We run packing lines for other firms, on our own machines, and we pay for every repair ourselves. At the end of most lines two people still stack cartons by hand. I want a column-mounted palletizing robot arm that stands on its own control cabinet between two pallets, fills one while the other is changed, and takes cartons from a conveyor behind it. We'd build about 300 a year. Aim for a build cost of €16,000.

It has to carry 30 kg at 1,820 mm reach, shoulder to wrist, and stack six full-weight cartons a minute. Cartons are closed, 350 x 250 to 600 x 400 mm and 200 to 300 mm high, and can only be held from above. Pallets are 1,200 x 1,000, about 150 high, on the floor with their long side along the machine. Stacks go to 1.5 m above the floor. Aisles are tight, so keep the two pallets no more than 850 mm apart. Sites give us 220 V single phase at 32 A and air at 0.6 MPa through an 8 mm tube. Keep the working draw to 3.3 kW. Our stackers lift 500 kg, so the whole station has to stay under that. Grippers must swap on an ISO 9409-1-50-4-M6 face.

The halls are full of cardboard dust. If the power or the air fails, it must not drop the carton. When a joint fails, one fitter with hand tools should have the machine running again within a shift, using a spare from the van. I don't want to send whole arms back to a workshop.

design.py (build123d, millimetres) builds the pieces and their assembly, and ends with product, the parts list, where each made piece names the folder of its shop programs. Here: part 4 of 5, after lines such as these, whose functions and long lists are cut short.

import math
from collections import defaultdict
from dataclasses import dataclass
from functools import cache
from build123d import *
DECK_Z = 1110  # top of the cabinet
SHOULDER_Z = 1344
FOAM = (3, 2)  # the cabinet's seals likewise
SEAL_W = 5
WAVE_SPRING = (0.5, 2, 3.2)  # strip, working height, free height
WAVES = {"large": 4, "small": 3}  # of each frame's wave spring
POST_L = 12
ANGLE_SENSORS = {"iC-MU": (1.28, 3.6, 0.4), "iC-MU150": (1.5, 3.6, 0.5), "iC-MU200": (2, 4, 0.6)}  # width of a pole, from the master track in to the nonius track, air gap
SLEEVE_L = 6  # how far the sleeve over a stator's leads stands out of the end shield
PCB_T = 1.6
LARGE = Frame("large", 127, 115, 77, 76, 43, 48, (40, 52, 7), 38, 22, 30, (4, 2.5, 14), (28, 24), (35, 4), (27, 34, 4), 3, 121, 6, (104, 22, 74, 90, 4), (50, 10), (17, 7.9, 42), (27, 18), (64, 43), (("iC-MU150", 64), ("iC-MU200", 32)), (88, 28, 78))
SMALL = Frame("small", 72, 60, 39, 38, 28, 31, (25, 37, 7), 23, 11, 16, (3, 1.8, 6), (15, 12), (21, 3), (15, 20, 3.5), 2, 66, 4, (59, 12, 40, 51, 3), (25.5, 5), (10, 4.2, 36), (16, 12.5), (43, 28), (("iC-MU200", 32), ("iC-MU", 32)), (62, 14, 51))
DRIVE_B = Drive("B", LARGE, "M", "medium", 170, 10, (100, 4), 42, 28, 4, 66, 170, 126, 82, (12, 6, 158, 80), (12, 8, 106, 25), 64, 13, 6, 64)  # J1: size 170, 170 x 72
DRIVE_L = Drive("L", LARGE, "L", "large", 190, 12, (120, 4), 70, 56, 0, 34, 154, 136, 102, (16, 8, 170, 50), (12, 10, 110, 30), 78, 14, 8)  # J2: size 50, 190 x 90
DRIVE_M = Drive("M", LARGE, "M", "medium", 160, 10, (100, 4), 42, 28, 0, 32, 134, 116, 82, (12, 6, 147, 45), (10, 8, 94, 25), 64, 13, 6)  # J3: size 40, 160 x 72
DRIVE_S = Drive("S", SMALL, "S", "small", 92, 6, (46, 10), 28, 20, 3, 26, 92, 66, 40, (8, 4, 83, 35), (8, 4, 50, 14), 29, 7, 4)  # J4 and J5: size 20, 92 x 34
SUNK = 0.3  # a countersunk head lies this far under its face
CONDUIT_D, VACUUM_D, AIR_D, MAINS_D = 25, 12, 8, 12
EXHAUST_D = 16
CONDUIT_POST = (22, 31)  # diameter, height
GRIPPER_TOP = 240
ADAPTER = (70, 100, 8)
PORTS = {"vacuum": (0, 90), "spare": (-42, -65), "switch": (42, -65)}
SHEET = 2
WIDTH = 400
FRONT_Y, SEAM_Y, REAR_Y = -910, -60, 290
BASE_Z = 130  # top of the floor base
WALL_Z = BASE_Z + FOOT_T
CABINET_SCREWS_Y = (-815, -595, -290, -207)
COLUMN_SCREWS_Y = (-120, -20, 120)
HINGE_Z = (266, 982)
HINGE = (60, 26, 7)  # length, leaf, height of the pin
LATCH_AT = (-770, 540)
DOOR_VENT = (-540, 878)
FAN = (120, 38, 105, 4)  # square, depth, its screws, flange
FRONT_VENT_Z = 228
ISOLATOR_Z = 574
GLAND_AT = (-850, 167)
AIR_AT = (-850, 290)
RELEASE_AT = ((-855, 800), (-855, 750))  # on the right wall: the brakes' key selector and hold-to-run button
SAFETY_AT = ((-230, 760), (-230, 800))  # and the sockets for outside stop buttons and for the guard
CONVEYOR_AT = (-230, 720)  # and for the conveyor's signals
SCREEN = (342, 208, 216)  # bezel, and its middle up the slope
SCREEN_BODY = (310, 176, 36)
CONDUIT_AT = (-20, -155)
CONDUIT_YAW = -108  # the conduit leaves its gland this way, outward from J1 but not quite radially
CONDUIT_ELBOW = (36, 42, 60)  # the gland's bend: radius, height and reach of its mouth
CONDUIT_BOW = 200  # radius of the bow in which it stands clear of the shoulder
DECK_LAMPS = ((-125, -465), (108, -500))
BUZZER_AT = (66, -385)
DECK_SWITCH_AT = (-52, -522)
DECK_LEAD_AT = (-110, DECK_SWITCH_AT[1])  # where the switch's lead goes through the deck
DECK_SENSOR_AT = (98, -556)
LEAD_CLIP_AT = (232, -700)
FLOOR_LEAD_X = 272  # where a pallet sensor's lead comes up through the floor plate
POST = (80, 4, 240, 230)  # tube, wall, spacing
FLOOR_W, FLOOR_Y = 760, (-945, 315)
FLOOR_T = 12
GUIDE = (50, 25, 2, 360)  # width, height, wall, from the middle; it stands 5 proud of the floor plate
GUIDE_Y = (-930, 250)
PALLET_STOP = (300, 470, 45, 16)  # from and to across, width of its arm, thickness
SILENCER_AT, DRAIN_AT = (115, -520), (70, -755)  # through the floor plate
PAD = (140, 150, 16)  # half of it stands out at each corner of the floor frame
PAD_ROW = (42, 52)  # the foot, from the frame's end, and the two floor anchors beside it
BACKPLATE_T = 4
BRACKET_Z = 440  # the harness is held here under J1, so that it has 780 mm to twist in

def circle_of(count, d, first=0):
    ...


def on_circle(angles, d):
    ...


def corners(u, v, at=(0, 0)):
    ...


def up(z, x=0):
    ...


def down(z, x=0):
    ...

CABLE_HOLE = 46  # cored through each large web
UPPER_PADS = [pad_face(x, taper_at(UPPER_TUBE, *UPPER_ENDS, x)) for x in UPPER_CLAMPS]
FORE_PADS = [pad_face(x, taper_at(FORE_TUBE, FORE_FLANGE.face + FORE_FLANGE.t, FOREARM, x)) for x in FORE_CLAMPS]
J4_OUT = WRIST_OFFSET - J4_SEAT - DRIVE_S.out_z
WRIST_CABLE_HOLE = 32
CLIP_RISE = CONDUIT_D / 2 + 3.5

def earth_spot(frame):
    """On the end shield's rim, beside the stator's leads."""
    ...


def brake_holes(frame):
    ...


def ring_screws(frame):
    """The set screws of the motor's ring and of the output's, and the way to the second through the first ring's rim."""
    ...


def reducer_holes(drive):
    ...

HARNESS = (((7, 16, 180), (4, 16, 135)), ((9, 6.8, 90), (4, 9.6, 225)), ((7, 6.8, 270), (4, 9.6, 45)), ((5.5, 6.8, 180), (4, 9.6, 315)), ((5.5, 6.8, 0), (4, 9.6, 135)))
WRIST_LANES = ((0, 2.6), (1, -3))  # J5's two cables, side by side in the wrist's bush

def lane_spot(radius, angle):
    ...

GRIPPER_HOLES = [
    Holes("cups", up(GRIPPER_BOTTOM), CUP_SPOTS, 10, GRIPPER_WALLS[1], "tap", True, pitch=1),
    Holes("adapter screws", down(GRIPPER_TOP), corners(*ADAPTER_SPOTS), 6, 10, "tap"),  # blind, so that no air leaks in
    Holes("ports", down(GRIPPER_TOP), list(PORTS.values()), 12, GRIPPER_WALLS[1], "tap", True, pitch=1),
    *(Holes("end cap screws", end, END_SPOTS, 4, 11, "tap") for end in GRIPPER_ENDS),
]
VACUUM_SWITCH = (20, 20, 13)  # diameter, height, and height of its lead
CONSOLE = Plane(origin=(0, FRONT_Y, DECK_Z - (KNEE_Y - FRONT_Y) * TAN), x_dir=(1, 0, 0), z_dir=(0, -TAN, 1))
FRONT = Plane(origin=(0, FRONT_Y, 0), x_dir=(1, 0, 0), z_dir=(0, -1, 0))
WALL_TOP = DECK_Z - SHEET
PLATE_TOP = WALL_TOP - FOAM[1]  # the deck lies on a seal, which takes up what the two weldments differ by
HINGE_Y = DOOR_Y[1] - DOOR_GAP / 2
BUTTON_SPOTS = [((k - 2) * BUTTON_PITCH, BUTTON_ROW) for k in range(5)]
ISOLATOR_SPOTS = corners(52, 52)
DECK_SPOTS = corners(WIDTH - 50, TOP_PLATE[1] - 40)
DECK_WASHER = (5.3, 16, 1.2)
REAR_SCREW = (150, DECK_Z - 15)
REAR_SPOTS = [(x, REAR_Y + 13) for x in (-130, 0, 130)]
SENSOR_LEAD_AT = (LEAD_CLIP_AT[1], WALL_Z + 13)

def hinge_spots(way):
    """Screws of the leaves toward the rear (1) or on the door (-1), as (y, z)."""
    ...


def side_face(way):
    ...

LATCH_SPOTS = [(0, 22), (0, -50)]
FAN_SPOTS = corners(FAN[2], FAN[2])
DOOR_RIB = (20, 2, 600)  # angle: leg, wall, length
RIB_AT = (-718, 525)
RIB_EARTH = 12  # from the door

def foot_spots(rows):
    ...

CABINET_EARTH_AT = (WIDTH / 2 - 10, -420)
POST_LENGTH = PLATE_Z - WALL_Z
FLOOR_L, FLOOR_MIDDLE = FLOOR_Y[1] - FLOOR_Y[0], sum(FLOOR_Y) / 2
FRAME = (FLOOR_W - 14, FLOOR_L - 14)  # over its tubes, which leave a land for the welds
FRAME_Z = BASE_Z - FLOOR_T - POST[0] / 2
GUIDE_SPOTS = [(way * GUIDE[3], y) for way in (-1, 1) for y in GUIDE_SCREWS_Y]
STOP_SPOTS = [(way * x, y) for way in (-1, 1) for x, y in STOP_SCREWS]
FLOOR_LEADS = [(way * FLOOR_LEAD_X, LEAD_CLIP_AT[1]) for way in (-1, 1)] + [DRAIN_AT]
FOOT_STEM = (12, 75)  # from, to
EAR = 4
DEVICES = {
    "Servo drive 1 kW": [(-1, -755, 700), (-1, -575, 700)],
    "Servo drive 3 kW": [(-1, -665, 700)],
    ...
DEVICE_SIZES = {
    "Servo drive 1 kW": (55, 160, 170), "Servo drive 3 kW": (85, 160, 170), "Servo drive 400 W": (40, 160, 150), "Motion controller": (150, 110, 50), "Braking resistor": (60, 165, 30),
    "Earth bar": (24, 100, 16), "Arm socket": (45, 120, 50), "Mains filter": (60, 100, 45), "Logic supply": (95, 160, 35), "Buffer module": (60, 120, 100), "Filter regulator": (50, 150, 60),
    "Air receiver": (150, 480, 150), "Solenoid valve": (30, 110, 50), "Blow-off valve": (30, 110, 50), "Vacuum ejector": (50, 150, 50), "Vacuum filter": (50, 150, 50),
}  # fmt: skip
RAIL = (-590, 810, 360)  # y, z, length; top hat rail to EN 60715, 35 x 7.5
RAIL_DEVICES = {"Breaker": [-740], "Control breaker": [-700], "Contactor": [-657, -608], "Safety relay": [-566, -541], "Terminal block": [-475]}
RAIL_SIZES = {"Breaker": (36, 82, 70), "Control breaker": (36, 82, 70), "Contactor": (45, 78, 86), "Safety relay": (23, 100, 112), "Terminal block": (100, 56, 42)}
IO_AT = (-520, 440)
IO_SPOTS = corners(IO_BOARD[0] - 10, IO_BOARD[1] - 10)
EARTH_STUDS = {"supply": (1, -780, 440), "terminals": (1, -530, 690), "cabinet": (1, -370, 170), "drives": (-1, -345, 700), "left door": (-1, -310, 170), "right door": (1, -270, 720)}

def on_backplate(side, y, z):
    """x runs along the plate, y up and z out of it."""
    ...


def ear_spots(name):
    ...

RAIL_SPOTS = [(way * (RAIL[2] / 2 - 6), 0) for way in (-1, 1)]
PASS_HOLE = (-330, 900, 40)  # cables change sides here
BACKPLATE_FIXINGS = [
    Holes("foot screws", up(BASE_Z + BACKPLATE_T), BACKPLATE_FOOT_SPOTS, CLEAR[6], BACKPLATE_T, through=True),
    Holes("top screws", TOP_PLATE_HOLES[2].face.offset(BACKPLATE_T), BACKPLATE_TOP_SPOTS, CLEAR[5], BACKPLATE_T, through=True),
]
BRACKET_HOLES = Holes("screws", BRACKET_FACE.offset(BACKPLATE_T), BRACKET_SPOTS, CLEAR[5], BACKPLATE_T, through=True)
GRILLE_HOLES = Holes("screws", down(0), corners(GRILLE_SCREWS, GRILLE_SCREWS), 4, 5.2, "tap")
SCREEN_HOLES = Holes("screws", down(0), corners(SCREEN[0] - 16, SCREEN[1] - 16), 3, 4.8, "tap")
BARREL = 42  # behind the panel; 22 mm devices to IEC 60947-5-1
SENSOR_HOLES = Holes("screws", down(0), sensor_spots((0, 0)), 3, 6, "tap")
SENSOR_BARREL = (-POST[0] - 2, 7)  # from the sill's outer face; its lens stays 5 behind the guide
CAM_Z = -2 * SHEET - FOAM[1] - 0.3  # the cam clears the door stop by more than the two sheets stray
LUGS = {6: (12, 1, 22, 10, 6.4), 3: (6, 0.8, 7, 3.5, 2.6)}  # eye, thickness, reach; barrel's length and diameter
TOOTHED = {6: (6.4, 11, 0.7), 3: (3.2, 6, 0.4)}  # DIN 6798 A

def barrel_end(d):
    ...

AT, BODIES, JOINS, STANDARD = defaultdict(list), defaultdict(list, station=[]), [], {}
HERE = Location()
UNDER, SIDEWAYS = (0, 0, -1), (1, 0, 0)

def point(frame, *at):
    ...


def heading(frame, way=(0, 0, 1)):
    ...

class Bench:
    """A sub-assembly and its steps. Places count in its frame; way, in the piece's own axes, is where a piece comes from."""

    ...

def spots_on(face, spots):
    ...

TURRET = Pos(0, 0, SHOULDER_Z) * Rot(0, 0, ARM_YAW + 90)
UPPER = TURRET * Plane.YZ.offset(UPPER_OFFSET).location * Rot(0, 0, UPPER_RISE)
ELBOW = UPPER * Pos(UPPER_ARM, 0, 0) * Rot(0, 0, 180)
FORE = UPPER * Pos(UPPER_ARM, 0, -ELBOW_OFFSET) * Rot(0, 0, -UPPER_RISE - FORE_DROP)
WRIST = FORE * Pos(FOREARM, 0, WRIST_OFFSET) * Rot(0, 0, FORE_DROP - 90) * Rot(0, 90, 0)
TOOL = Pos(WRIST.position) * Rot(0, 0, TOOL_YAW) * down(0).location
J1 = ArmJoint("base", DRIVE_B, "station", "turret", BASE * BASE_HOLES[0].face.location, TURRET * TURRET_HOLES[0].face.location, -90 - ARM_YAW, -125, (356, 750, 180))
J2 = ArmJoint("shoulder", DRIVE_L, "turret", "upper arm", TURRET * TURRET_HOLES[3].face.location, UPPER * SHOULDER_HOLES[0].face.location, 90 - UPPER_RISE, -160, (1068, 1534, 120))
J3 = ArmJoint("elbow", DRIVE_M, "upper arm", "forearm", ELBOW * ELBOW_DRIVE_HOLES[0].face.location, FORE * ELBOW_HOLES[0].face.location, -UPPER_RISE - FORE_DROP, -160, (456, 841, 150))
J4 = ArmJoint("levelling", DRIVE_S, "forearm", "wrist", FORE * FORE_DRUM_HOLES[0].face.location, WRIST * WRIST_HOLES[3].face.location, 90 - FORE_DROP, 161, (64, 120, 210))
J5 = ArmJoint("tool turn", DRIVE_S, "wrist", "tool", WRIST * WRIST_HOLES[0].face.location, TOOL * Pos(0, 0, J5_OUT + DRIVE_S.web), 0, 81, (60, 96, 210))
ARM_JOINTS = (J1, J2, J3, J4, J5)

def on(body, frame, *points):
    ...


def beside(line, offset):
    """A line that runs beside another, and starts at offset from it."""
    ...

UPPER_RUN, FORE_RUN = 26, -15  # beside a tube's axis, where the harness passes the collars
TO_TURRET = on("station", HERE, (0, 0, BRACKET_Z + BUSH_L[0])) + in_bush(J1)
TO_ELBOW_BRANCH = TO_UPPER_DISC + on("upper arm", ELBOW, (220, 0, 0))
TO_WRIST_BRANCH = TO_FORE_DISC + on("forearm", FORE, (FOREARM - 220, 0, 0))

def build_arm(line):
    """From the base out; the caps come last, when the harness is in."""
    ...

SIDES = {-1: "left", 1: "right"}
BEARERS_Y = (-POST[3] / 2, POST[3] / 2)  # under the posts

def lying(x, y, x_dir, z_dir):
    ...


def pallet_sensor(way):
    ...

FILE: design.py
def floor_base():
    bench, (x, y) = Bench("floor base"), ((size - POST[0]) / 2 for size in FRAME)
    deck = bench.fit("Floor plate", Pos(0, 0, BASE_Z - FLOOR_T))
    sills = [bench.fit("Floor sill", lying(way * x, FLOOR_MIDDLE, (way, 0, 0), (0, 1, 0)), way=(0, way, 0), travel=100, weld=deck) for way in SIDES]
    ends = [bench.fit("Floor end", lying(0, FLOOR_MIDDLE + way * y, (0, way, 0), (1, 0, 0)), way=(0, -way, 0), travel=100, weld=[deck, *sills]) for way in SIDES]
    bench.fit("Floor bearer", *[lying(0, at, (0, 1, 0), (1, 0, 0)) for at in BEARERS_Y], way=(0, -1, 0), travel=100, weld=[deck, *sills])
    for u, v in corners(FRAME[0] - PAD[0] - 16, FRAME[1], (0, FLOOR_MIDDLE)):
        pad = Pos(u, v, FRAME_Z - POST[0] / 2 - PAD[2]) * Rot(0, 0, 180 * (v < FLOOR_MIDDLE))
        bench.fit("Foot pad", pad, way=UNDER, weld=[sills[u > 0], ends[v > FLOOR_MIDDLE]])
        bench.fit("Levelling foot", pad * Pos(0, PAD_ROW[0], -pad.position.Z), way=UNDER, travel=80)
        bench.fit("Nut M16", pad * Pos(0, PAD_ROW[0], PAD[2]), travel=100)
    for way in SIDES:
        bench.fit("Pallet sensor", pallet_sensor(way), travel=100)
        bench.fit("Lock nut M18", pallet_sensor(way), travel=20)
    bench.fit("Floor grommet", *spots_on(up(BASE_Z), FLOOR_LEADS), travel=20, press=deck)
    bench.fit("Exhaust silencer", Pos(*SILENCER_AT, BASE_Z), travel=100)
    bench.fit("Lock nut M25", Pos(*SILENCER_AT) * down(BASE_Z - FLOOR_T).location, travel=80)
    return bench


def column():
    bench = Bench("column")
    foot = bench.fit("Column foot", Pos(0, 0, BASE_Z))
    posts = bench.fit("Column post", *spots_on(up(WALL_Z + POST_LENGTH / 2), corners(*POST[2:])), weld=foot)
    bench.fit("Mounting plate", weld=posts)
    return bench


def bolt_down(line, rows):
    line.screws(spots_on(up(WALL_Z - SUNK), foot_spots(rows)), 10, 20, "sunk")


def earth_point(bench, face, wall=0):
    """A ring terminal on a bare spot; under a nut if its screw comes through a wall from behind, else under the screw's head."""
    if wall:
        bench.screws([face.location * down(-wall).location], 6, wall + 8)
    bench.fit("Earth terminal", face.location, travel=20)
    bench.fit("Toothed washer M6", face.offset(LUGS[6][1]).location, travel=20)
    top = face.offset(LUGS[6][1] + TOOTHED[6][2]).location
    if wall:
        bench.fit("Nut M6", top, travel=20)
    else:
        bench.screws([top], 6, 10)


def door_earth(way):
    return Plane(origin=(way * (WIDTH / 2 - SHEET - RIB_EARTH), RIB_AT[0] + DOOR_RIB[1], RIB_AT[1]), x_dir=(-1, 0, 0), z_dir=(0, 1, 0))


CABINET_EARTH = Plane(origin=(*CABINET_EARTH_AT, WALL_Z), x_dir=(1, 0, 0), z_dir=(0, 0, 1))

CONDUIT_GLAND = Pos(*CONDUIT_AT, DECK_Z) * Rot(0, 0, CONDUIT_YAW)
ARM_SOCKET = on_backplate(*DEVICES["Arm socket"][0])
IO_FACE = on_backplate(-1, *IO_AT).offset(POST_L)


def electrics():
    bench = Bench("backplate")
    bench.fit("Backplate")
    for name, places in DEVICES.items():
        for at in places:
            bench.fit(name, on_backplate(*at).location)
            bench.screws(spots_on(on_backplate(*at).offset(EAR), ear_spots(name)), 4, 8)
    face = on_backplate(1, *RAIL[:2])
    rail = bench.fit("Rail", face.location)
    bench.screws(spots_on(face.offset(1), RAIL_SPOTS), 4, 6, "button")
    for name, row in RAIL_DEVICES.items():
        for y in row:
            bench.fit(name, on_backplate(1, y, RAIL[1]).location, snap=rail)
    bench.fit("Board post", *spots_on(IO_FACE.offset(-POST_L), IO_SPOTS), travel=20)
    bench.fit("Input-output board", IO_FACE.location)
    bench.screws(spots_on(IO_FACE.offset(PCB_T), IO_SPOTS), 3, 6, "button")
    for at in EARTH_STUDS.values():
        earth_point(bench, on_backplate(*at), BACKPLATE_T)
    bench.fit("Backplate grommet", on_backplate(1, *PASS_HOLE[:2]).location, travel=20)
    return bench


def on_wall(way, y, z):
    return side_face(way).location * Pos(way * y, z)


def in_wall(way, depth, t):
    """For a flat piece that is drawn in (y, z): it is t thick, and begins at depth under the wall's outer face."""
    return Plane.YZ.offset(way * (WIDTH / 2 - depth - t / 2) - t / 2).location


def inside(place, spots=((0, 0),)):
    """Places on the inner face of the sheet, behind a place on its outer face."""
    return [place * Pos(u, v, -SHEET) * Rot(180, 0, 0) for u, v in spots]


def clinch_nuts(bench, way, leaf, sheet):
    bench.fit("Clinch nut M4", *[inside(on_wall(way, *spot))[0] for spot in hinge_spots(leaf)], travel=10, press=sheet)


def fit_with_nut(bench, name, nut, place):
    copy = bench.fit(name, place)
    bench.fit(nut, *inside(place), travel=45)
    return copy


BUTTONS = ("Emergency stop", "Power lamp", "Start button", "Metal button", "Metal button")


def cabinet():
    bench, deck = Bench("cabinet"), up(DECK_Z)
    foot = bench.fit("Cabinet foot", Pos(0, 0, BASE_Z))
    shell = bench.fit("Cabinet shell", weld=foot)
    for way in SIDES:
        spacer = bench.fit("Door spacer", in_wall(way, SHEET, FOAM[1]), way=(0, 0, -way), travel=30, weld=shell)
        stop = bench.fit("Door stop", in_wall(way, SHEET + FOAM[1], SHEET), way=(0, 0, -way), travel=30, weld=spacer)
        bench.fit("Door seal", in_wall(way, SHEET + FOAM[1] - FOAM[0], FOAM[0]), way=(0, 0, way), travel=30, glue=stop)
        bench.fit("Seam strip", in_wall(way, SHEET, SHEET) * Pos(SEAM_Y, (WALL_Z + WALL_TOP) / 2), way=(0, 0, -way), travel=30, weld=shell)
        clinch_nuts(bench, way, 1, shell)
    bench.fit("Cabinet top", weld=shell)
    earth_point(bench, CABINET_EARTH)
    place = FRONT.location * Pos(0, FRONT_VENT_Z)
    bench.fit("Inlet grille", place)
    bench.screws(inside(place, GRILLE_HOLES.spots), 4, 6, "button")
    place = FRONT.location * Pos(0, ISOLATOR_Z)
    bench.fit("Isolator switch", place * Pos(0, 0, -SHEET), way=UNDER)
    bench.unit([("Isolator plate", "station"), ("Isolator knob", "isolator")], place)
    bench.screws([place * Pos(u, v, 5) for u, v in ISOLATOR_SPOTS], 4, 16, "button")
    place = CONSOLE.location * Pos(0, SCREEN[2])
    JOINS.append([*bench.unit([("Touchscreen", "station"), ("Display", "station")], place), "glue"])
    bench.screws(inside(place, SCREEN_HOLES.spots), 3, 6, "button")
    for name, place in zip(BUTTONS + ("Buzzer",), spots_on(CONSOLE, BUTTON_SPOTS) + spots_on(deck, [BUZZER_AT])):
        fit_with_nut(bench, name, "Ring nut M22", place)
    for place in spots_on(deck, DECK_LAMPS):
        bench.unit([("Lamp foot", "station"), ("Lamp dome", "station")], place)
        bench.fit("Ring nut M22", *inside(place), travel=45)
    for names, place in zip((("Deck switch", "Deck switch collar"), ("Deck sensor",)), spots_on(deck, (DECK_SWITCH_AT, DECK_SENSOR_AT))):
        bench.unit([(name, "station") for name in names], place)
        bench.screws(inside(place, SENSOR_HOLES.spots), 3, 6, "button")
    for way in SIDES:
        fit_with_nut(bench, "Cable gland" if way > 0 else "Blanking plug", "Lock nut M25", on_wall(way, *GLAND_AT))
        bench.fit("Lead grommet", on_wall(way, *SENSOR_LEAD_AT), travel=10)
        place = Pos(way * LEAD_CLIP_AT[0], LEAD_CLIP_AT[1], WALL_Z)
        bench.fit("Lead clip", place)
        bench.screws([place * Pos(0, v, EAR) for v in (-12, 12)], 3, 10)
    bench.fit("Lead grommet", Pos(*DECK_LEAD_AT, DECK_Z), travel=10)
    for name, spot in zip(("Air inlet", "Safety socket", "Safety socket", "Conveyor socket"), (AIR_AT, *SAFETY_AT, CONVEYOR_AT)):
        fit_with_nut(bench, name, "Lock nut M16", on_wall(1, *spot))
    for name, spot in zip(("Brake selector", "Metal button"), RELEASE_AT):
        fit_with_nut(bench, name, "Ring nut M22", on_wall(1, *spot))
    return bench


def hang_door(line, way):
    door, latch = SIDES[way] + " door", SIDES[way] + " latch"
    bench, place = Bench(door, body=door), on_wall(way, *LATCH_AT)
    leaf = bench.fit("Door", in_wall(way, 0, SHEET))
    bench.fit("Door rib", Plane(origin=(way * (WIDTH / 2 - SHEET), *RIB_AT), x_dir=(-way, 0, 0), z_dir=(0, 0, -way)).location, way=SIDEWAYS, weld=leaf)
    clinch_nuts(bench, way, -1, leaf)
    fan = inside(on_wall(way, *DOOR_VENT))[0]
    bench.fit("Stud M4x12", *[fan * Pos(u, v, -SHEET) for u, v in FAN_SPOTS], way=UNDER, travel=20, press=leaf)
    bench.fit("Fan", fan)
    bench.fit("Locking nut M4", *[fan * Pos(u, v, FAN[3]) for u, v in FAN_SPOTS], travel=45)
    earth_point(bench, door_earth(way), DOOR_RIB[1])
    bench.unit([("Latch body", door), ("Latch handle", latch)], place)
    bench.screws(inside(place, LATCH_SPOTS), 3, 6, "button")
    line.take(bench, place, travel=100)
    for z in HINGE_Z:
        hinge = on_wall(way, HINGE_Y, z) * Rot(0, 0, 90 - 90 * way)
        line.unit([("Hinge frame leaf", "station"), ("Hinge door leaf", door)], hinge)
        for side, body in ((1, "station"), (-1, door)):
            line.screws([hinge * Pos(side * 17, v, HINGE[2] - 0.12) for v in (-18, 18)], 4, 12, "sunk", body=body)
    through_back = (0, REAR_Y - LATCH_AT[0] + 100, 0)
    line.fit("Latch cam", place * Rot(0, 0, 90 + 90 * way), way=UNDER, travel=22, body=latch)
    line.round_corner(through_back)
    line.screws([place * down(CAM_Z - 3).location], 5, 8, "button", body=latch, travel=27)
    line.round_corner(through_back)


def build_station():
    line = Bench("station")
    line.take(floor_base())
    line.take(column())
    bolt_down(line, COLUMN_SCREWS_Y)
    line.take(electrics(), travel=1100)
    line.screws(BACKPLATE_FIXINGS[0].places(), 6, 12)
    line.screws(BACKPLATE_FIXINGS[1].places(), 5, 12)
    bracket = line.fit("Harness bracket", way=(0, 1, 0), travel=400)
    line.screws(BRACKET_HOLES.places(), 5, 8, "button")
    line.fit("Cable bush 10-way", Pos(0, 0, BRACKET_Z - SHOULDER_Z) * TURRET, travel=30, press=bracket)
    line.fit("Deck seal", Pos(0, 0, PLATE_TOP), glue="Mounting plate-1")
    line.steps += [{"group": "cabinet", "steps": cabinet().steps}, {"put": ["@cabinet"], "path": [[0, 0, 2], [0, -20, 0], [0, 0, 1050]]}]
    bolt_down(line, CABINET_SCREWS_Y)
    line.fit("Deck washer", *spots_on(up(DECK_Z), DECK_SPOTS), travel=20)
    line.screws(spots_on(up(DECK_Z + DECK_WASHER[2]), DECK_SPOTS), 5, 16, "button")
    line.fit("Conduit gland", CONDUIT_GLAND)
    build_arm(line)
    line.fit("Arm plug", ARM_SOCKET.offset(DEVICE_SIZES["Arm socket"][2]).location, travel=20, press="Arm socket-1")  # its two levers are left out
    line.round_corner((0, -200, 0), (-200, 0, 0))
    for way in SIDES:
        hang_door(line, way)
    line.fit("Rear cover", way=(0, 1, 0), travel=400)
    line.screws(spots_on(up(BASE_Z + SHEET), REAR_SPOTS), 6, 10, "button")
    for way in SIDES:
        line.screws([on_wall(way, *REAR_SCREW)], 5, 12, "button")
        line.fit("Pallet guide", Plane(origin=(way * GUIDE[3], sum(GUIDE_Y) / 2, BASE_Z + GUIDE[1] / 2), x_dir=(way, 0, 0), z_dir=(0, -way, 0)).location, way=(0, 1, 0))
        line.fit("Pallet stop", Pos(0, 0, BASE_Z + PALLET_STOP[3] * (way < 0)) * Rot(0, 90 - 90 * way, 0), way=(0, 0, way))
    line.screws(spots_on(up(BASE_Z + PALLET_STOP[3]), STOP_SPOTS), 10, 25)
    line.screws(spots_on(up(BASE_Z + GUIDE[2]), GUIDE_SPOTS), 8, 12, travel=40)
    return line.steps


ORDER = build_station()


CABLES = []
BEND = 3.3  # in diameters
CORE_D = 1.5  # a single wire of 0.35 mm2
MOTOR_CORES = {"L": 3, "M": 2.5, "S": 2}  # and of 1.5, 1 and 0.5 mm2, for 600 V


def held(path):
    """Corners are (body, point), or points of the station."""
    return [p if isinstance(p, tuple) else ("station", p) for p in path]


def cable(d, *path, finish="black rubber"):
    """From corner to corner."""
    bodies, points = zip(*held(path))
    ways = [(b - a).normalized() for a, b in zip(points, points[1:])]
    turns = [0, *(math.tan(math.radians(u.get_angle(v)) / 2) for u, v in zip(ways, ways[1:])), 0]
    room = [(b - a).length / max(s + t, 1e-6) for a, b, s, t in zip(points, points[1:], turns, turns[1:])]
    through = [(bodies[0], points[0], ways[0])]
    for k in range(1, len(ways)):
        leg = turns[k] * min(BEND * d if turns[k] > 0.3 else 2 * BEND * d, room[k - 1], room[k])
        through += [(bodies[k], points[k] - ways[k - 1] * leg, ways[k - 1]), (bodies[k], points[k] + ways[k] * leg, ways[k])]
    lay(d, finish, through + [(bodies[-1], points[-1], ways[-1])])


def hose(d, *path):
    """Smoothly through (body, point), or (body, point, direction) where it is held."""
    points, through = [p[1] for p in path], []
    for k, (body, at, *clip) in enumerate(path):
        before, after = at - points[max(k - 1, 0)], points[min(k + 1, len(path) - 1)] - at
        way = before / before.length**2 + after / after.length**2 if 0 < k < len(path) - 1 else before + after
        through.append((body, at, clip[0] if clip else way.normalized()))
    lay(d, "black rubber", through)


def lay(d, finish, through):
    kept = [p for p, before in zip(through, [None, *through]) if not before or (p[1] - before[1]).length > 0.3]
    CABLES.append({"d": d, "finish": finish, "through": [[body, [round(v, 2) for v in at], [round(v, 4) for v in way]] for body, at, way in kept]})


def wires(count, pitch, *path):
    """Single cores side by side, one to each pin of the socket at the path's end; pitch is a vector."""
    for k, colour in enumerate(("red", "blue", "white")[:count]):
        cable(CORE_D, *beside(held(path)[::-1], pitch * (k - (count - 1) / 2))[::-1], finish=colour + " rubber")


# ---- sockets on the boards: the places where their plugs' cables end
SOCKET_Z = PCB_T + 2.2


def board_sockets(frame):
    """The signal cable's socket faces +x, the brake's faces -y."""
    r, hole = frame.board[0] / 2, frame.board[1] / 2
    return {"signal": (8, (r + hole) / 2 + 1), "brake": (0, 3 - r)}


IO_ROWS = (
    ("power lamp", "start", "pause", "reset", "left lamp", "safety relay", "right lamp", "buzzer", "deck switch", "carton sensor", "release"),
    ("supply", "controller", "left fan", "drives", "right fan", "left pallet", "right pallet", "valve", "blow-off", "vacuum switch", "air switch"),
    ("conveyor",),
)
IO_SOCKETS = {name: (13 * (k - 5), v) for v, row in zip((28, -28, 0), IO_ROWS) for k, name in enumerate(row)}
PLUG_H = 9


def terminal(name, way, out, along=0, k=0):
    """On the top (1) or underside (-1) of a unit on the backplate."""
    if name in RAIL_DEVICES:
        return Vector(out, RAIL_DEVICES[name][k] + along, RAIL[1] + way * RAIL_SIZES[name][1] / 2)
    side, y, z = DEVICES[name][k]
    return Vector(side * out, y + along, z + way * DEVICE_SIZES[name][1] / 2)


SERVOS = (("Servo drive 1 kW", 0), ("Servo drive 3 kW", 0), ("Servo drive 1 kW", 1), ("Servo drive 400 W", 0), ("Servo drive 400 W", 1))  # J1 to J5


def servo(axis, way, out, along=0):
    return terminal(SERVOS[axis][0], way, out, along, SERVOS[axis][1])


def at_height(p, z):
    return Vector(p.X, p.Y, z)


def hop(a, b, z):
    return a, at_height(a, z), at_height(b, z), b


def arm_contact(axis, signal):
    """Where a cable of the cabinet enters the arm socket, and where the arm's leaves the hood."""
    (w, _, d), out, v = DEVICE_SIZES["Arm socket"], 36 if signal else 16, 18 * (axis - 2.5)
    return ARM_SOCKET.from_local_coords((w / 2, v, out)), ARM_SOCKET.from_local_coords((-w / 2, v, d + out))


def wire_motor(joint):
    """The stator's three leads and the end shield's earth are as thick as the cable's cores. They pass the board's rim into the socket."""
    frame, d, (_, reach, height) = joint.drive.frame, MOTOR_CORES[joint.drive.motor], barrel_end(3)
    (_, pitch, length), (aside, over), (earth_x, earth_y), shield = frame.connector, frame.connector_at, earth_spot(frame), -POST_L - frame.brake[1]
    rim = -math.sqrt((frame.board[0] / 2 + 1.3 * d) ** 2 - aside**2)
    earth, *phases = on(joint.carrier, joint.board, *[(-length / 2, *contact) for contact in corners(pitch, pitch, (-aside, over))])
    rise = [(earth_x, 2.2 * d - aside, z) for z in (shield + height, over + pitch / 2)]
    cable(d, *on(joint.carrier, joint.board, (earth_x, earth_y - reach, shield + height), *rise), earth, finish=EARTH)
    line = on(joint.carrier, joint.board, *[(-frame.sleeve[0], 0, z) for z in (shield + SLEEVE_L, 3 - POST_L)], (rim, -aside, -4), (rim, -aside, over), (-length / 2, -aside, over))
    for colour, spot, contact in zip(("black", "brown", "grey"), on_circle((105, 225, 345), 1.2 * d), phases):
        cable(d, *beside(line, Vector(heading(joint.board, (*spot, 0))))[:-1], contact, finish=colour + " rubber")

def wire_arm():
    """Each axis has a motor cable and a signal cable of its own, from its drive through the arm plug; they run side by side through the hollow drives."""
    # All are sheathed and screened robot cables for 600 V, made to twist 360 degrees a metre. They are threaded before their contacts are pushed into the plugs.
    # Only the bushes grip them. They lie straight at mid-range, and within the working limits twist about 180 degrees a metre at J1 (780 mm between the bushes) and at J4, and less at J2 and J3.
    run_z, trunks = BRACKET_Z - 60, (TO_TURRET[:1] + on("station", HERE, (0, 0, BRACKET_Z + 100)), TO_TURRET, TO_ELBOW_BRANCH, TO_WRIST_BRANCH, TO_WRIST_BRANCH)
    back_to_plug = TO_TURRET[:1] + on("station", HERE, (0, 0, run_z), (-30, -90, run_z), (-50, -150, BRACKET_Z))

    def to_board(joint, back, *before):
        u, v = board_sockets(joint.drive.frame)["signal"]
        return on(joint.carrier, joint.board, *[(u + back, v, z) for z in (*before, SOCKET_Z)], (u, v, SOCKET_Z))

    def to_plug(joint, back, *before):
        u, (aside, over) = joint.drive.frame.connector[2] / 2, joint.drive.frame.connector_at
        return on(joint.carrier, joint.board, *[(u + back, -aside, z) for z in (*before, over)], (u, -aside, over))

    def through_wrist(v, depth):
        """Over J4's board, through its tube and on over J5's board."""
        return on("forearm", J4.board, (80, 2 * v, -26), (44, 2 * v, -21), (32, 2 * v, 16), (-1.5, v, 16), (-1.5, v, -10)) + on("wrist", WRIST, (J4_OUT + 12, v, 1.5), (34.5, v, 1.5), (34.5, v, -depth))

    motor_ends = (
        to_plug(J1, 35, 120),
        on("turret", TURRET, (*lane_spot(*HARNESS[1][0][1:]), -87)) + to_plug(J2, 22),
        on("upper arm", ELBOW, (92, -27, 20)) + to_plug(J3, 27),
        on("forearm", J4.board, (90, -SMALL.connector_at[0], -26)) + to_plug(J4, 19, -24),
        through_wrist(WRIST_LANES[0][1], 68) + to_plug(J5, 19, 50),
    )
    signal_ends = (
        to_board(J1, 45, 120),
        on("turret", TURRET, (*lane_spot(*HARNESS[1][1][1:]), -93)) + to_board(J2, 50),
        on("upper arm", ELBOW, (120, 20, UPPER_RUN)) + to_board(J3, 45),
        on("forearm", J4.board, (80, 14, -28), (36, 19, -20)) + to_board(J4, 26),
        through_wrist(WRIST_LANES[1][1], 50) + to_board(J5, 24, 32),
    )
    for axis, trunk in enumerate(trunks):
        for signal, (d, *at), end, finish in zip((0, 1), HARNESS[axis], (motor_ends[axis], signal_ends[axis]), ("orange rubber", "grey rubber")):
            start, (inlet, outlet) = servo(axis, -1, 62 if signal else 100), arm_contact(axis, signal)
            cable(d, start, at_height(start, inlet.Z), inlet - Vector(0, 35, 0), inlet, finish=finish)
            lane = Vector(heading(TURRET, (*lane_spot(*at), 0)))
            cable(d, outlet, outlet + Vector(0, 35, 0), *beside(back_to_plug, lane)[:0:-1], *beside(trunk, lane), *end, finish=finish)
    for joint in ARM_JOINTS:
        frame = joint.drive.frame
        side, turn, z = frame.brake[0] / 2, max(frame.brake[0], frame.board[0]) / 2 + 7.5, -POST_L - frame.brake[1] / 2
        lead = on(joint.carrier, joint.board, (0, -side, z), (0, -turn, z), (0, -turn, SOCKET_Z), (*board_sockets(frame)["brake"], SOCKET_Z))
        wires(2, Vector(heading(joint.board, (1.6, 0, 0))), *lead)
        wire_motor(joint)


CROSSING = ("supply", "right lamp", "buzzer", "carton sensor", "safety relay", "right fan", "right pallet", "valve", "blow-off", "conveyor", "air switch", "torque off", "release", "release line")
SINGLE_WIRES = {"power lamp": 2, "start": 3, "pause": 2, "reset": 2, "left lamp": 2, "right lamp": 2, "buzzer": 2, "left fan": 2, "right fan": 2, "air switch": 2, "valve": 3, "blow-off": 2}  # the others are sheathed


def lead_lane(name):
    """Where a lead comes down the left of the backplate, at the height at which it crosses if it does."""
    row = next((row for row in IO_ROWS if name in row), (name,))
    u, v = circle_of(len(CROSSING), 27)[CROSSING.index(name)] if name in CROSSING else (-25 - 25 * (row is IO_ROWS[1]), 0)
    return Vector(-40 - 5 * row.index(name), PASS_HOLE[0] + u, PASS_HOLE[1] + v)


def crossing_from(name, start):
    """From a point on the right, up or down to the hole in the backplate and through it."""
    lane = lead_lane(name)
    return at_height(start, lane.Z), Vector(start.X, lane.Y, lane.Z), lane


def signal(name, d, *path, finish="grey rubber"):
    """A lead that has come as far as its lane, and on to its socket."""
    lane, socket = lead_lane(name), IO_FACE.from_local_coords((*IO_SOCKETS[name], PCB_T + PLUG_H))
    path += at_height(lane, socket.Z), Vector(lane.X, socket.Y, socket.Z), socket
    if name in SINGLE_WIRES:
        wires(SINGLE_WIRES[name], Vector(0, -1.7, 0), *path)
    else:
        cable(d, *path, finish=finish)


def from_above(name, start, z):
    """From a point on the left, at height z to the lane."""
    lane = lead_lane(name)
    return at_height(start, z), Vector(lane.X, lane.Y, z)


# from drive to drive: diameter, top or underside, distance from the backplate, colour
DRIVE_LINKS = {"live": (4, 1, 120, "brown"), "neutral": (4, 1, 127, "blue"), "torque off": (3, 1, 40, "yellow"), "logic and brake supply": (5, 1, 55, "grey"), "brake release": (4, 1, 70, "white"), "EtherCAT": (5, -1, 45, "green")}
EARTH = "#9ac22b rubber"


def over_floor(d, x, y):
    """A supply line comes over the rear edge of the floor plate, inside the pallet stop, and runs forward to y."""
    return [Vector(u, v, BASE_Z + d / 2) for u, v in ((x - 30, FLOOR_Y[1]), (x - 30, GUIDE_Y[1]), (x, 100), (x, y))]


def past_rail(start):
    """Up from the logic supply, and aside to pass the terminals at the rail's rear end."""
    return start, at_height(start, start.Z + 50), Vector(start.X, RAIL[0] + RAIL[2] / 2 + 10, start.Z + 100)


def wire_mains():
    (y, z), switch = GLAND_AT, Vector(0, FRONT_Y + 40, ISOLATOR_Z)
    low, high, sheath = switch - Vector(0, 0, 28), switch + Vector(14, 0, 28), switch - Vector(0, 0, 88)
    cable(MAINS_D, *over_floor(MAINS_D, 300, y + 110), Vector(300, y, z), Vector(WIDTH / 2 + 30, y, z), Vector(WIDTH / 2 - 30, y, z), at_height(low, z), sheath, finish="white rubber")
    for way, colour in ((-1, "brown"), (1, "blue")):
        core, pole = sheath + Vector(3 * way, -1.5, 0), low + Vector(12 * way, -1.5, 0)
        cable(4, core, core + Vector(0, 0, 15), pole - Vector(0, 0, 15), pole, finish=colour + " rubber")
    for a, b, level in (
        (terminal("Breaker", -1, 30), terminal("Mains filter", 1, 30, 15), None),
        (terminal("Mains filter", -1, 30, -2), terminal("Contactor", -1, 30), 470),
        (terminal("Contactor", 1, 30, -5), terminal("Contactor", 1, 30, 5, 1), 885),
        (terminal("Contactor", -1, 30, 0, 1), terminal("Terminal block", -1, 18, -10), 730),
    ):
        cable(9, *(hop(a, b, level) if level else (a, at_height(a, 720), at_height(b, 660), b)))
    top = terminal("Breaker", 1, 38)
    cable(9, high, at_height(high, 720), Vector(top.X, -800, 780), Vector(top.X, -800, 885), at_height(top, 885), top)
    feed, middle = terminal("Terminal block", 1, 22, 30), servo(1, 1, 100)
    cable(9, feed, Vector(35, feed.Y, PASS_HOLE[1]), Vector(35, *PASS_HOLE[:2]), Vector(middle.X, *PASS_HOLE[:2]), at_height(middle, PASS_HOLE[1]), middle)
    for k in range(4):
        for d, way, out, colour in DRIVE_LINKS.values():
            a, b = servo(k, way, out, 8), servo(k + 1, way, out, -8)
            cable(d, *hop(a, b, a.Z + way * 5 * d), finish=colour + " rubber")
    cable(6, *hop(terminal("Mains filter", -1, 16, -18), terminal("Control breaker", -1, 16), 445))
    *rise, aside = past_rail(terminal("Logic supply", 1, 14, 36))
    cable(6, *rise, *hop(aside, terminal("Control breaker", 1, 16), 910))
    cable(6, *hop(terminal("Braking resistor", 1, 22), servo(1, -1, 22), 520))
    barrel = barrel_end(6)
    lugs = {name: on_backplate(*at).from_local_coords(barrel) for name, at in EARTH_STUDS.items()}
    cable(4, *hop(sheath + Vector(0, 3, 0), lugs["supply"], 510), finish=EARTH)
    start, end = lugs["terminals"], terminal("Terminal block", -1, 14, -40)
    cable(4, start, at_height(start, 730), at_height(end, 762), end, finish=EARTH)
    cable(4, *hop(lugs["drives"], terminal("Earth bar", 1, 13, 9), 785), finish=EARTH)
    for axis in range(len(SERVOS)):
        cable(3, *hop(servo(axis, 1, 20), terminal("Earth bar", 1, 13, 5.5 - 3.5 * axis), 830 - 4 * axis), finish=EARTH)
    start, end = CABINET_EARTH.from_local_coords(barrel), lugs["cabinet"]
    cable(4, start, *hop(Vector(start.X, end.Y, start.Z), end, 230), finish=EARTH)
    for way, side in SIDES.items():
        (x, y, z), end = door_earth(way).from_local_coords(barrel), lugs[side + " door"]
        on_door = on(side + " door", HERE, (x, y, z), (x, y, 590), (x, HINGE_Y - 40, 590), (x, HINGE_Y - 40, 550))
        cable(4, *on_door, Vector(x, HINGE_Y - 40, 380), *hop(Vector(x, end.Y, 380), end, end.Z + 30), finish=EARTH)


def wire_controls():
    supply = past_rail(terminal("Logic supply", 1, 24, 35))
    signal("supply", 5, *supply, *crossing_from("supply", supply[-1]), finish="blue rubber")
    cable(5, *hop(terminal("Logic supply", 1, 24, -30), terminal("Buffer module", 1, 24), 675), finish="blue rubber")
    for k in range(2):
        cable(3, *hop(terminal("Safety relay", -1, 48 + 6 * k), terminal("Contactor", -1, 48 + 6 * k, 0, k), 740), finish="yellow rubber")
    for name, unit, way, out in (("safety relay", "Safety relay", 1, 48), ("valve", "Solenoid valve", 1, 46), ("blow-off", "Blow-off valve", 1, 46), ("air switch", "Filter regulator", 1, 50)):
        start = terminal(unit, way, out)
        clear = [] if unit == "Safety relay" else [at_height(start, 400 + out), Vector(out + 80, start.Y, 400 + out)]
        signal(name, 5 if unit == "Safety relay" else 3, start, *clear, *crossing_from(name, (clear or [start])[-1]))
    start, end = terminal("Safety relay", 1, 40), servo(4, 1, 40, 8)
    cable(3, start, *crossing_from("torque off", start), at_height(end, lead_lane("torque off").Z), end, finish="yellow rubber")
    start = servo(4, 1, 55, 8)
    signal("drives", 5, start, *from_above("drives", start, 815))

    # the guard's relay and the outside stop buttons lie in series with the console's
    cable(4, *hop(terminal("Safety relay", -1, 24, 0, 1), terminal("Safety relay", -1, 24), 735), finish="yellow rubber")
    for k, (y, z) in enumerate(SAFETY_AT):
        start, end = Vector(WIDTH / 2 - 14, y, z), terminal("Safety relay", 1, 66, 6, k)
        cable(5, start, *hop(Vector(end.X, y, z), end, 940 - 10 * k), finish="yellow rubber")
    start = Vector(WIDTH / 2 - 14, *CONVEYOR_AT)
    signal("conveyor", 4, start, start - Vector(30, 0, 0), turn := start - Vector(30, 30, 0), *crossing_from("conveyor", turn))
    selector, button = (Vector(WIDTH / 2 - BARREL, *spot) for spot in RELEASE_AT)
    inward, pole, end = Vector(-22, 0, 0), Vector(0, 0, 4), servo(4, 1, 70, 8)
    signal("release", 3, button - pole, button - pole + inward, turn := button - pole + inward + Vector(0, 90, 0), *crossing_from("release", turn))
    cable(3, button + pole, button + pole + inward, selector - pole + inward, selector - pole, finish="grey rubber")
    cable(4, selector + pole, selector + pole + inward, turn := selector + pole + inward + Vector(0, 100, 0), *crossing_from("release line", turn), at_height(end, lead_lane("release line").Z), end, finish="white rubber")

    behind_buttons = [(CONSOLE.from_local_coords((*spot, -BARREL)), CONSOLE.from_local_coords((*spot, -BARREL - 25))) for spot in BUTTON_SPOTS]
    (start, turn), end = behind_buttons[0], terminal("Safety relay", 1, 60)
    cable(5, start, turn, Vector(end.X, turn.Y, turn.Z), Vector(end.X, -760, 915), at_height(end, 915), end, finish="yellow rubber")
    (start, turn), end = (p + Vector(6, 0, 0) for p in behind_buttons[-1]), terminal("Safety relay", 1, 70)
    cable(4, start, turn, Vector(end.X, -760, 930), at_height(end, 930), end, finish="yellow rubber")  # the reset button's second contact
    for name, (start, turn) in zip(IO_ROWS[0], behind_buttons[1:]):
        lane = lead_lane(name)
        signal(name, 3, start, turn, Vector(lane.X, turn.Y, turn.Z), at_height(lane, turn.Z))
    for name, spot, below in (("left lamp", DECK_LAMPS[0], BARREL), ("right lamp", DECK_LAMPS[1], BARREL), ("buzzer", BUZZER_AT, BARREL), ("carton sensor", DECK_SENSOR_AT, 0)):
        start = Vector(*spot, DECK_Z - below)
        signal(name, 3, start, *(crossing_from(name, start) if name in CROSSING else from_above(name, start, 1000)))
    start, turn = Vector(DECK_SWITCH_AT[0] - 40, DECK_SWITCH_AT[1], DECK_Z + 14), Vector(*DECK_LEAD_AT, DECK_Z + 14)
    signal("deck switch", 4, start, turn, *from_above("deck switch", turn, 1000), finish="#7a1f24 rubber")
    for way, side in SIDES.items():
        tail, top, inner = Vector(point(pallet_sensor(way), 0, 0, SENSOR_BARREL[0])), *(Vector(way * x, *SENSOR_LEAD_AT) for x in (FLOOR_LEAD_X, 165))
        lane = lead_lane(side + " pallet")
        onward = [Vector(inner.X, lane.Y, inner.Z), Vector(inner.X, lane.Y, lane.Z), lane] if way > 0 else [at_height(lane, inner.Z)]
        signal(side + " pallet", 3, tail, Vector(top.X, tail.Y, tail.Z), at_height(top, tail.Z), top, inner, *onward, finish="black rubber")
        lane, x, z = lead_lane(side + " fan"), way * (WIDTH / 2 - 30), DOOR_VENT[1]
        loop = on(side + " door", HERE, (x, DOOR_VENT[0] + FAN[0] / 2 - 0.5, z), (x, HINGE_Y - 60, z), (x, HINGE_Y - 60, z - 60)) + on("station", HERE, (x, HINGE_Y - 60, 640), (x, lane.Y + 60, 640), (x, lane.Y + 60, lane.Z))
        signal(side + " fan", 3, *loop, Vector(x, lane.Y, lane.Z), lane)

    start = terminal("Motion controller", -1, 30, 50)
    signal("controller", 5, start, at_height(start, 330), Vector(lead_lane("controller").X, -600, 330), at_height(lead_lane("controller"), 330))
    cable(5, *hop(terminal("Motion controller", 1, 45, -20), servo(0, -1, 45, -8), 550), finish="green rubber")
    start, turn, end = CONSOLE.from_local_coords((-30, SCREEN[2], -SCREEN_BODY[2])), CONSOLE.from_local_coords((-30, SCREEN[2], -110)), terminal("Motion controller", 1, 30, -55)
    cable(6, start, turn, Vector(end.X, -805, 830), Vector(end.X, -805, 520), at_height(end, 520), end)


def pipe_air():
    inlet, top = Vector(WIDTH / 2 - 8, *AIR_AT), terminal("Filter regulator", 1, 32)
    cable(AIR_D, *over_floor(AIR_D, 316, AIR_AT[0]), Vector(316, *AIR_AT), inlet + Vector(16, 0, 0), finish="grey rubber")  # it rises ahead of the door's sweep
    cable(AIR_D, inlet, Vector(top.X, *AIR_AT), Vector(top.X, AIR_AT[0], 415), at_height(top, 415), top, finish="blue rubber")
    for a, b, level in (
        (terminal("Filter regulator", -1, 32, 8), terminal("Air receiver", -1, 50), 160),
        (terminal("Air receiver", -1, 100), terminal("Solenoid valve", -1, 38), 170),
        (terminal("Solenoid valve", -1, 20), terminal("Blow-off valve", -1, 20), 210),
        (terminal("Solenoid valve", 1, 27), terminal("Vacuum ejector", 1, 27, -10), 415),
        (terminal("Blow-off valve", 1, 27), terminal("Vacuum filter", 1, 27, 10), 440),
    ):
        cable(AIR_D, *hop(a, b, level), finish="blue rubber")
    cable(VACUUM_D, *hop(terminal("Vacuum ejector", 1, 27, 8), terminal("Vacuum filter", 1, 27, -6), 418))
    (_, y, z), depth = DEVICES["Vacuum ejector"][0], DEVICE_SIZES["Vacuum ejector"][2]
    cable(EXHAUST_D, Vector(BACKPLATE_T / 2 + depth, y, z), Vector(*SILENCER_AT, z), Vector(*SILENCER_AT, BASE_Z + 8))
    bowl = terminal("Filter regulator", -1, 32, -12)
    cable(4, bowl, at_height(bowl, 205), Vector(*DRAIN_AT, 170), Vector(*DRAIN_AT, 60), finish="clear")
    start = terminal("Vacuum filter", -1, 27)
    cable(VACUUM_D, start, at_height(start, 180), Vector(75, -330, 180), Vector(60, -120, 180), Vector(*CONDUIT_AT, 400), Vector(*CONDUIT_AT, DECK_Z + 8))

    def clips(body, frame, pads):
        return [(body, Vector(point(frame * face.location, 0, 0, CONDUIT_POST[1] + CLIP_RISE)), Vector(heading(frame, SIDEWAYS))) for face in pads]

    # The conduit leaves its gland low over the deck, and rises in a bow 415 mm from J1, outside the 333 mm that the shoulder sweeps.
    # The top of the bow goes round with the arm; the 1,270 mm that hang free serve the base's working limits.
    (bend, high, reach), upright, outward, mouth = CONDUIT_ELBOW, Vector(0, 0, 1), Vector(heading(CONDUIT_GLAND, SIDEWAYS)), on("forearm", FORE, (797, -96, -100))
    bow = (((bend + 4, 0, high), outward), ((reach, 0, high), outward), ((reach + CONDUIT_BOW, 0, SHOULDER_Z - DECK_Z), upright))
    rise = [("station", Vector(point(CONDUIT_GLAND, *at)), way) for at, way in bow] + on("station", HERE, (-48, -270, 1512)) + on("turret", HERE, (30, -60, 1535))
    upper = on("upper arm", UPPER, (25, 186, -207), (-39, 166, -100), (10, 130, -14)) + clips("upper arm", UPPER, UPPER_PADS) + on("upper arm", UPPER, (1042, 159, -20), (1115, 179, -61))
    fore = on("forearm", FORE, (-196, 49, 30), (-142, 98, -22), (-25, 110, -33)) + clips("forearm", FORE, FORE_PADS[:1]) + on("forearm", FORE, (440, 74, 0)) + clips("forearm", FORE, FORE_PADS[1:])
    loop = on("forearm", FORE, (745, 82, -27), (766, 78, -125), (690, 94, -200), (582, 106, -192), (504, 75, -149), (477, 1, -127), (502, -79, -131), (577, -128, -120), (687, -133, -109))
    hose(CONDUIT_D, *rise, *upper, *fore, *loop, *mouth)
    port = TOOL * GRIPPER_HOLES[2].places()[0]
    free = mouth + on("tool", TOOL, (79, 108, 94), (16, 64, 111), (-37, 26, 123), (-23, -67, 152), (-4, -83, 184))
    hose(VACUUM_D, *free, *[("tool", Vector(point(port, 0, 0, z)), -upright) for z in (24, 8)])

    # the vacuum switch's lead is strapped to the hose, and runs with it in the conduit
    (x, y), (d, _, high), strapped = PORTS["switch"], VACUUM_SWITCH, (VACUUM_D + 3) / 2
    along = [("tool", Vector(point(TOOL, x, v, GRIPPER_TOP - high)), Vector(heading(TOOL, (0, 1, 0)))) for v in (-ADAPTER[1] / 2, -y - d / 2)]
    hose(3, *beside(free, (free[1][1] - free[0][1]).cross(upright).normalized() * strapped), *on("tool", TOOL, (16, -86, 216)), *along)
    start = Vector(CONDUIT_AT[0] - strapped, CONDUIT_AT[1], DECK_Z + 8)
    signal("vacuum switch", 3, start, *from_above("vacuum switch", start, 980), finish="black rubber")
    hose(AIR_D, *mouth, *on("forearm", FORE, (889, -12, -100), (948, 126, -100), (927, 220, -100), (862, 271, -100)))  # a spare line, plugged


# Supply rails
#   220 V single phase, 32 A on 4 mm2: cord, isolator, C32 breaker with residual-current trip, and filter; then two contactors in series, the terminals and the five servo drives. 3.3 kW in work, 6.7 kW at the peak.
#   24 V, 8.3 A, from the logic supply behind its own C6 breaker, ahead of the contactors; the buffer module keeps it up for 1 s. The input-output board fuses each branch: controller and
#     screen 1.4 A, the drives' logic and encoders 1.8 A, brakes 2 A (1 A fuse in each drive), safety relays and coils 0.8 A, lamps, valves and fans 1 A, sensors 0.2 A, brake release 0.6 A.
#   Air, 0.6 MPa: inlet, regulator (it drains through the floor), non-return valve and receiver, valve, ejector, vacuum filter; the vacuum hose runs in the conduit to the gripper.
#     The ejector exhausts under the floor plate. Its non-return valve keeps the vacuum, and only the blow-off valve lets a carton go.
#     If the air fails, the receiver's 7.5 l feed the ejector's 270 l/min for 4 s down to 0.35 MPa, in which the controller sets the carton down. The valve keeps its place at a stop.
# Grip: the arm lifts only when the switch on the gripper reads -0.5 bar; each of the 21 cups then holds 60 N, 1,250 N in all. The cups have no check valves: one open cup lets in
#   more air than the ejector draws at that vacuum, so the switch tells a missing, half gripped or lost carton. A carton must cover them all, 133 x 313 mm.
#   The controller keeps the side force to 75 N: 5 m/s2 and 2 m/s up to 15 kg, 2.5 m/s2 and 1.5 m/s with 30 kg, against 480 N of friction. Across the rows, a 30 kg carton
#   300 mm high then pulls an outer cup with 294 / 21 + 75 x 150 x 45 / 28,350 = 32 N; even 5 m/s2 would ask only 50 N.
# Earth: the cord's core has its own stud on the galvanised backplate, and so have the wires to the terminals, the cabinet, each door and the earth bar, from which each drive has a wire.
#   Each motor cable's earth core goes on from its socket, as thick as the phases, to a screw of its own in the end shield. Column, floor base and rear cover are screwed on at bare spots.
# Motors: J2 from the 3 kW drive on 4 x 1.5 mm2 (14 A, 42 A peak); J1 and J3 from the 1.2 kW drives on 4 x 1 (7.5 A, 23 A); J4 and J5 from the 400 W drives on 4 x 0.5 (3 A, 9 A).
#   Each cable plugs into its stator's leads at a 600 V socket, of 45 A at J1 to J3 and 9.5 A at the wrist. J2 brakes into the resistor on the backplate, the others into their drives' own.
# Encoders and brakes: each joint's board reads its motor and output rings and answers its own drive alone, on a cable of three pairs: 5 V, RS-485 and the drive's brake output.
#   A stop leaves them powered. The output ring runs on a ground tube in a ball bearing, is good to 0.1 degrees, and tells the motor's turn (2.2 degrees) at power-up.
#   A two-way TVS diode on the board clamps the brake's coil at about 31 V, so that its current dies fast and the brake closes in about 35 ms.
# Stop, category 1: the console's button, the outside buttons and the guard's relay open the safety relay's two channels. The drives ramp down along the path, within the same 75 N.
#   That takes 0.6 s at the most; after 0.8 s the relay's delayed contacts take the torque off, drop both contactors and cut the brakes' supply, until it is reset.
#   At a power cut the drives ramp down likewise, on the buffer and their own braking energy. The brakes hold 500 N m at J1, 1,440 at J2 (1,060 asked), 640 at J3 (435) and 160 at J4.
#   They close on a moving arm only if a drive fails. With 30 kg, 200 mm high, an outer cup then bears up to 51 N at J1, 57 N at J2 (low down, beside the cabinet) and 49 N at J3.
# Brake release: with the drives off, the key selector and the hold-to-run button feed one brake at a time, from a fuse of their own.
# Buttons, lamps, buzzer, deck switch, carton and pallet sensors, air and vacuum switches, valves and fans each have a socket on the input-output board.
#   So has the conveyor, through the right wall: its sensor reports a carton at the pick place, and an output lets the next one in.
wire_arm()
wire_mains()
wire_controls()
pipe_air()


# ================================================================ list of pieces
def made(material, finish, *names):
    return {name: {"folder": name.lower().replace(" ", "_").replace("-", "_"), "material": material, "finish": finish} for name in names}


def bought(what, finish, grams, *threads, material=None):
    entry = {"bought": what, "finish": finish, "grams": grams} | ({"material": material} if material else {})
    return entry | ({"threads": [t for group in threads for t in group]} if threads else {})


def tapped(*patterns):
    return [
        {"male": False, "d": h.d, "pitch": h.lead, "from": point(h.face.location, u, v, 0), "to": point(h.face.location, u, v, -h.depth)}
        for h in patterns if h.kind == "tap" for u, v in h.spots
    ]  # fmt: skip


def thread(d, pitch, z0, z1, male=True):
    return [{"male": male, "d": d, "pitch": pitch, "from": [0, 0, z0], "to": [0, 0, z1]}]


def drive_pieces(drive, reducer, grams):
    size, holes = drive.name, reducer_holes(drive)
    parts = ("Reducer case", "Output bearing", "Reducer input", "Reducer gearing", "Output flange")
    return {
        **made("aluminium 6061-T6", "aluminium", f"Motor housing {size}"),
        **made("alloy steel 42CrMo4", "steel", f"Cable tube {size}"),
        **{f"{part} {size}": bought(reducer, "steel", g, *[tapped(*holes)] * (part == "Output flange"), material="alloy steel 42CrMo4") for part, g in zip(parts, grams)},
    }


def motor_pieces(size, motor, stator, rotor):
    return {
        **made("alloy steel 42CrMo4", "steel", f"Rotor shaft {size}"),
        f"Stator {size}": bought(f"frameless servo motor {motor}", "copper", stator),
        f"Rotor {size}": bought(f"frameless servo motor {motor}", "nickel", rotor),
    }


def brake_pieces(size, frame, brake, body, disc):
    return {
        f"Brake {size}": bought(f"spring-applied brake {brake}", "blackened steel", body, tapped(*brake_holes(frame))),
        f"Brake disc {size}": bought(f"spring-applied brake {brake}", "steel", disc),
    }


def frame_pieces(frame, bearing, amperes, grams):
    kind, (bore, outside, _), screws = frame.name, frame.bearing, ring_screws(frame)
    thin, connector = "thin-section ball bearing {}x{}x{}, shielded".format(*frame.tube_bearing), f"4 crimp contacts at {frame.connector[1]} mm, 600 V {amperes} A, keyed and latching"
    rings = [f"nonius encoder ring on a steel hub, {d} mm, {pairs} and {pairs - 1} pole pairs, {ANGLE_SENSORS[sensor][0]} mm poles" for d, (sensor, pairs) in zip(frame.rings, frame.sensors)]
    return {
        **made("aluminium 6061-T6", "aluminium", f"End shield {kind}"),
        **made("FR4", "green", f"Joint board {kind}"),
        **made("PA12", "white plastic", f"Cable anchor {kind}"),
        f"Wave spring {kind}": bought(f"wave spring washer for a {outside} mm bearing, {WAVES[kind]} waves, {WAVE_SPRING[2]} mm free, 80 N at {WAVE_SPRING[1]} mm", "steel", round(0.03 * outside, 1), material="spring steel") | {"flexible": True},
        f"Bearing inner ring {kind}": bought(bearing, "steel", grams[0]),
        f"Bearing outer ring {kind}": bought(bearing, "steel", grams[1]),
        f"Tube bearing inner ring {kind}": bought(thin, "steel", round(0.4 * grams[7], 1)),
        f"Tube bearing outer ring {kind}": bought(thin, "steel", round(0.6 * grams[7], 1)),
        f"Shaft seal {kind}": bought(f"lip seal {bore}x{outside}x{SEAL_W}", "black rubber", grams[2], material="rubber FKM"),
        f"Tube seal {kind}": bought("lip seal {}x{}x{}".format(frame.tube[0], *frame.tube_seal), "black rubber", grams[2] / 3, material="rubber FKM"),
        f"Key {kind}": bought("parallel key DIN 6885 A {0}x{0}x{2}".format(*frame.key), "steel", grams[5], material="steel C45"),
        f"Motor socket {kind}": bought(f"in-line motor connector, female half, {connector}", "white plastic", grams[6]),
        f"Motor plug {kind}": bought(f"in-line motor connector, male half, {connector}", "white plastic", grams[6]),
        f"Motor encoder ring {kind}": bought(rings[0], "blackened steel", grams[3], tapped(screws[0])),
        f"Output encoder ring {kind}": bought(rings[1], "blackened steel", grams[4], tapped(screws[1])),
    }


BARREL_THREAD = thread(22, 1, 0, -16)
HINGE_NAME, LATCH_NAME = "surface hinge 60 mm with 150 degree stop", "quarter-turn lever latch with lock and detent"
PIECES = {
    **made("aluminium A356", "white paint", "Base", "Turret", "Shoulder housing", "Upper arm tube", "Elbow drive housing", "Elbow housing", "Forearm", "Wrist housing"),
    **made("aluminium 6061-T6", "white paint", "Shoulder cap", "Elbow cap", "Wrist cap", "Access cap", "Turret cover"),
    **made("aluminium 6061-T6", "black paint", "Conduit post"),
    **made("aluminium 6061-T6", "aluminium", "Tool flange"),
    **made("structural steel S355", "nickel", "Tool stem", "Gripper adapter"),
    **made("aluminium 6063-T6", "aluminium", "Gripper body"),
    **made("aluminium 6061-T6", "#2a9fdc paint", "Gripper end cap"),
    **made("rubber NBR", "black rubber", "Gripper gasket", "Turret gasket", "Base gasket", "Upper harness disc", "Forearm harness disc"),
    **made("steel DC01", "white paint", "Cabinet shell", "Cabinet top", "Rear cover", "Door", "Door stop", "Door spacer", "Seam strip", "Base cover"),
    **made("foam", "black rubber", "Door seal", "Deck seal"),
    **made("mild steel S235", "white paint", "Cabinet foot", "Column foot", "Column post", "Mounting plate", "Door rib"),
    **made("mild steel S235", "black paint", "Floor plate", "Floor sill", "Floor end", "Floor bearer", "Foot pad", "Pallet stop"),
    **made("mild steel S235", "#d9d2b8 paint", "Pallet guide"),
    **made("galvanised steel DX51D", "zinc steel", "Backplate", "Harness bracket"),
    **made("FR4", "green", "Input-output board"),
    **drive_pieces(DRIVE_B, "hollow cycloidal reducer size 170 with two rows of rollers, 125:1, 420 N m mean and 1,050 peak, 2,000 N m of tilt", (420, 3550, 720, 2200, 3200)),
    **drive_pieces(DRIVE_L, "hollow strain wave reducer size 50 with crossed roller bearing, 160:1, 1,096 N m mean and 1,534 peak", (3200, 600, 1600, 800, 2700)),
    **drive_pieces(DRIVE_M, "hollow strain wave reducer size 40 with crossed roller bearing, 160:1, 586 N m mean and 841 peak", (1900, 350, 950, 450, 1350)),
    **drive_pieces(DRIVE_S, "hollow strain wave reducer size 20, hat type, with crossed roller bearing, 161:1 at J4 and 81:1 at J5", (110, 360, 90, 40, 400)),
    **motor_pieces("L", "115 x 70, 220 V 2.8 kW 8.9 N m", 2500, 1200),
    **motor_pieces("M", "115 x 42, 220 V 1.2 kW 3.8 N m", 1450, 620),
    **motor_pieces("S", "60 x 28, 220 V 400 W 1 N m", 290, 75),
    **brake_pieces("large", LARGE, "24 V 15 W 9 N m", 900, 90),
    **brake_pieces("medium", LARGE, "24 V 10 W 4 N m", 880, 90),
    **brake_pieces("small", SMALL, "24 V 7 W 1 N m", 140, 20),
    **frame_pieces(LARGE, "ball bearing 6808-2Z C3, 40x52x7", 45, (11, 22, 9, 135, 30, 1.6, 12, 7)),
    **frame_pieces(SMALL, "ball bearing 6805-2Z C3, 25x37x7", 9.5, (7, 15, 4.5, 60, 16, 0.4, 2.5, 2.5)),
    "Board post": bought(f"hexagon spacer M3 x {POST_L}, male and female", "brass", 1.9, thread(3, 0.5, 0, -5), thread(3, 0.5, POST_L, POST_L - 6, False), material="brass C360"),
    **{f"Cable bush {ways}-way": bought(f"split sealing insert for {ways} cables, for a {CABLE_HOLE} mm hole", "black rubber", 20, material="rubber EPDM") for ways in (10, 8, 6, 4)},
    "Cable bush 2-way": bought(f"split sealing insert for 2 cables, for a {WRIST_CABLE_HOLE} mm hole", "black rubber", 5, material="rubber EPDM"),
    "Conduit clip": bought("conduit clip 25 mm on an M6 stud", "black plastic", 14, thread(6, 1, 4 - CONDUIT_POST[1], -CONDUIT_POST[1] - 8)),
    "Suction cup": bought("bellows suction cup 43 mm, M10 x 1, 5 mm bore", "#1f5fc4 rubber", 25, thread(10, 1, 0, -6), material="silicone"),
    "Vacuum fitting": bought("push-in fitting 12 mm, M12 x 1", "nickel", 20, thread(12, 1, 0, -6)),
    "Spare port": bought("self-closing push-in fitting 8 mm, M12 x 1", "nickel", 18, thread(12, 1, 0, -6)),
    "Vacuum switch": bought("electronic vacuum switch 20 mm, M12 x 1, 24 V, set to -0.5 bar", "black plastic", 20, thread(12, 1, 0, -6)),
    "Levelling foot": bought("levelling foot 80 mm, M16, with a hexagon socket", "zinc steel", 380, thread(16, 2, *FOOT_STEM), material="mild steel S235"),
    "Servo drive 3 kW": bought("servo drive 220 V 3 kW, 42 A peak, with safe stop 1, 24 V logic, encoder port and brake output", "dark grey plastic", 2300),
    "Servo drive 1 kW": bought("servo drive 220 V 1.2 kW, 23 A peak, with safe stop 1, 24 V logic, encoder port and brake output", "dark grey plastic", 1400),
    "Servo drive 400 W": bought("servo drive 220 V 400 W, 9 A peak, with safe stop 1, 24 V logic, encoder port and brake output", "dark grey plastic", 900),
    "Motion controller": bought("EtherCAT motion controller 24 V 15 W", "black paint", 700),
    "Braking resistor": bought("braking resistor 25 ohm 300 W with thermal cut-out", "aluminium", 600),
    "Mains filter": bought("mains filter 250 V 32 A", "nickel", 500),
    "Logic supply": bought("switching supply 220 V to 24 V 8.3 A, fused and short-circuit proof", "aluminium", 700),
    "Buffer module": bought("capacitor buffer module 24 V, 8 A for 1 s", "aluminium", 750),
    "Earth bar": bought("earth bar, 6 ways", "brass", 150, material="brass C360"),
    "Arm socket": bought("modular industrial connector, 20 power and 30 signal contacts: surface housing", "light grey paint", 450),
    "Arm plug": bought("modular industrial connector, 20 power and 30 signal contacts: hood", "light grey paint", 400),
    "Filter regulator": bought("air filter regulator G1/4 with pressure switch", "light grey paint", 400),
    "Solenoid valve": bought("double solenoid valve 3/2, stays as last switched, 24 V 3 W", "light grey paint", 250),
    "Air receiver": bought("air receiver 7.5 l, 16 bar, with a non-return valve at its inlet", "stainless steel", 3600),
    "Blow-off valve": bought("solenoid valve 2/2, normally shut, 24 V 3 W", "light grey paint", 200),
    "Vacuum ejector": bought("multi-stage vacuum ejector 600 l/min, -0.7 bar, with non-return valve and exhaust port", "black plastic", 600),
    "Vacuum filter": bought("vacuum filter 600 l/min, 30 micron, with a screwed bowl", "light grey plastic", 250),
    "Exhaust silencer": bought("bulkhead silencer M25 x 1.5 for a 16 mm hose", "black plastic", 45, thread(25, 1.5, 0, -20)),
    "Rail": bought("top hat rail 35 x 7.5, EN 60715, 360 long", "zinc steel", 120, material="galvanised steel DX51D"),
    "Breaker": bought("residual-current circuit breaker 2 poles C32, 300 mA, type F, clips to the rail", "light grey plastic", 250),
    "Control breaker": bought("circuit breaker 2 poles C6, clips to the rail", "light grey plastic", 210),
    "Contactor": bought("contactor 32 A, coil 24 V, clips to the rail", "dark grey plastic", 450),
    "Safety relay": bought("two-channel safety relay 24 V with delayed contacts, clips to the rail", "yellow plastic", 200),
    "Terminal block": bought("terminal block 16 ways, 41 A, clips to the rail", "light grey plastic", 220),
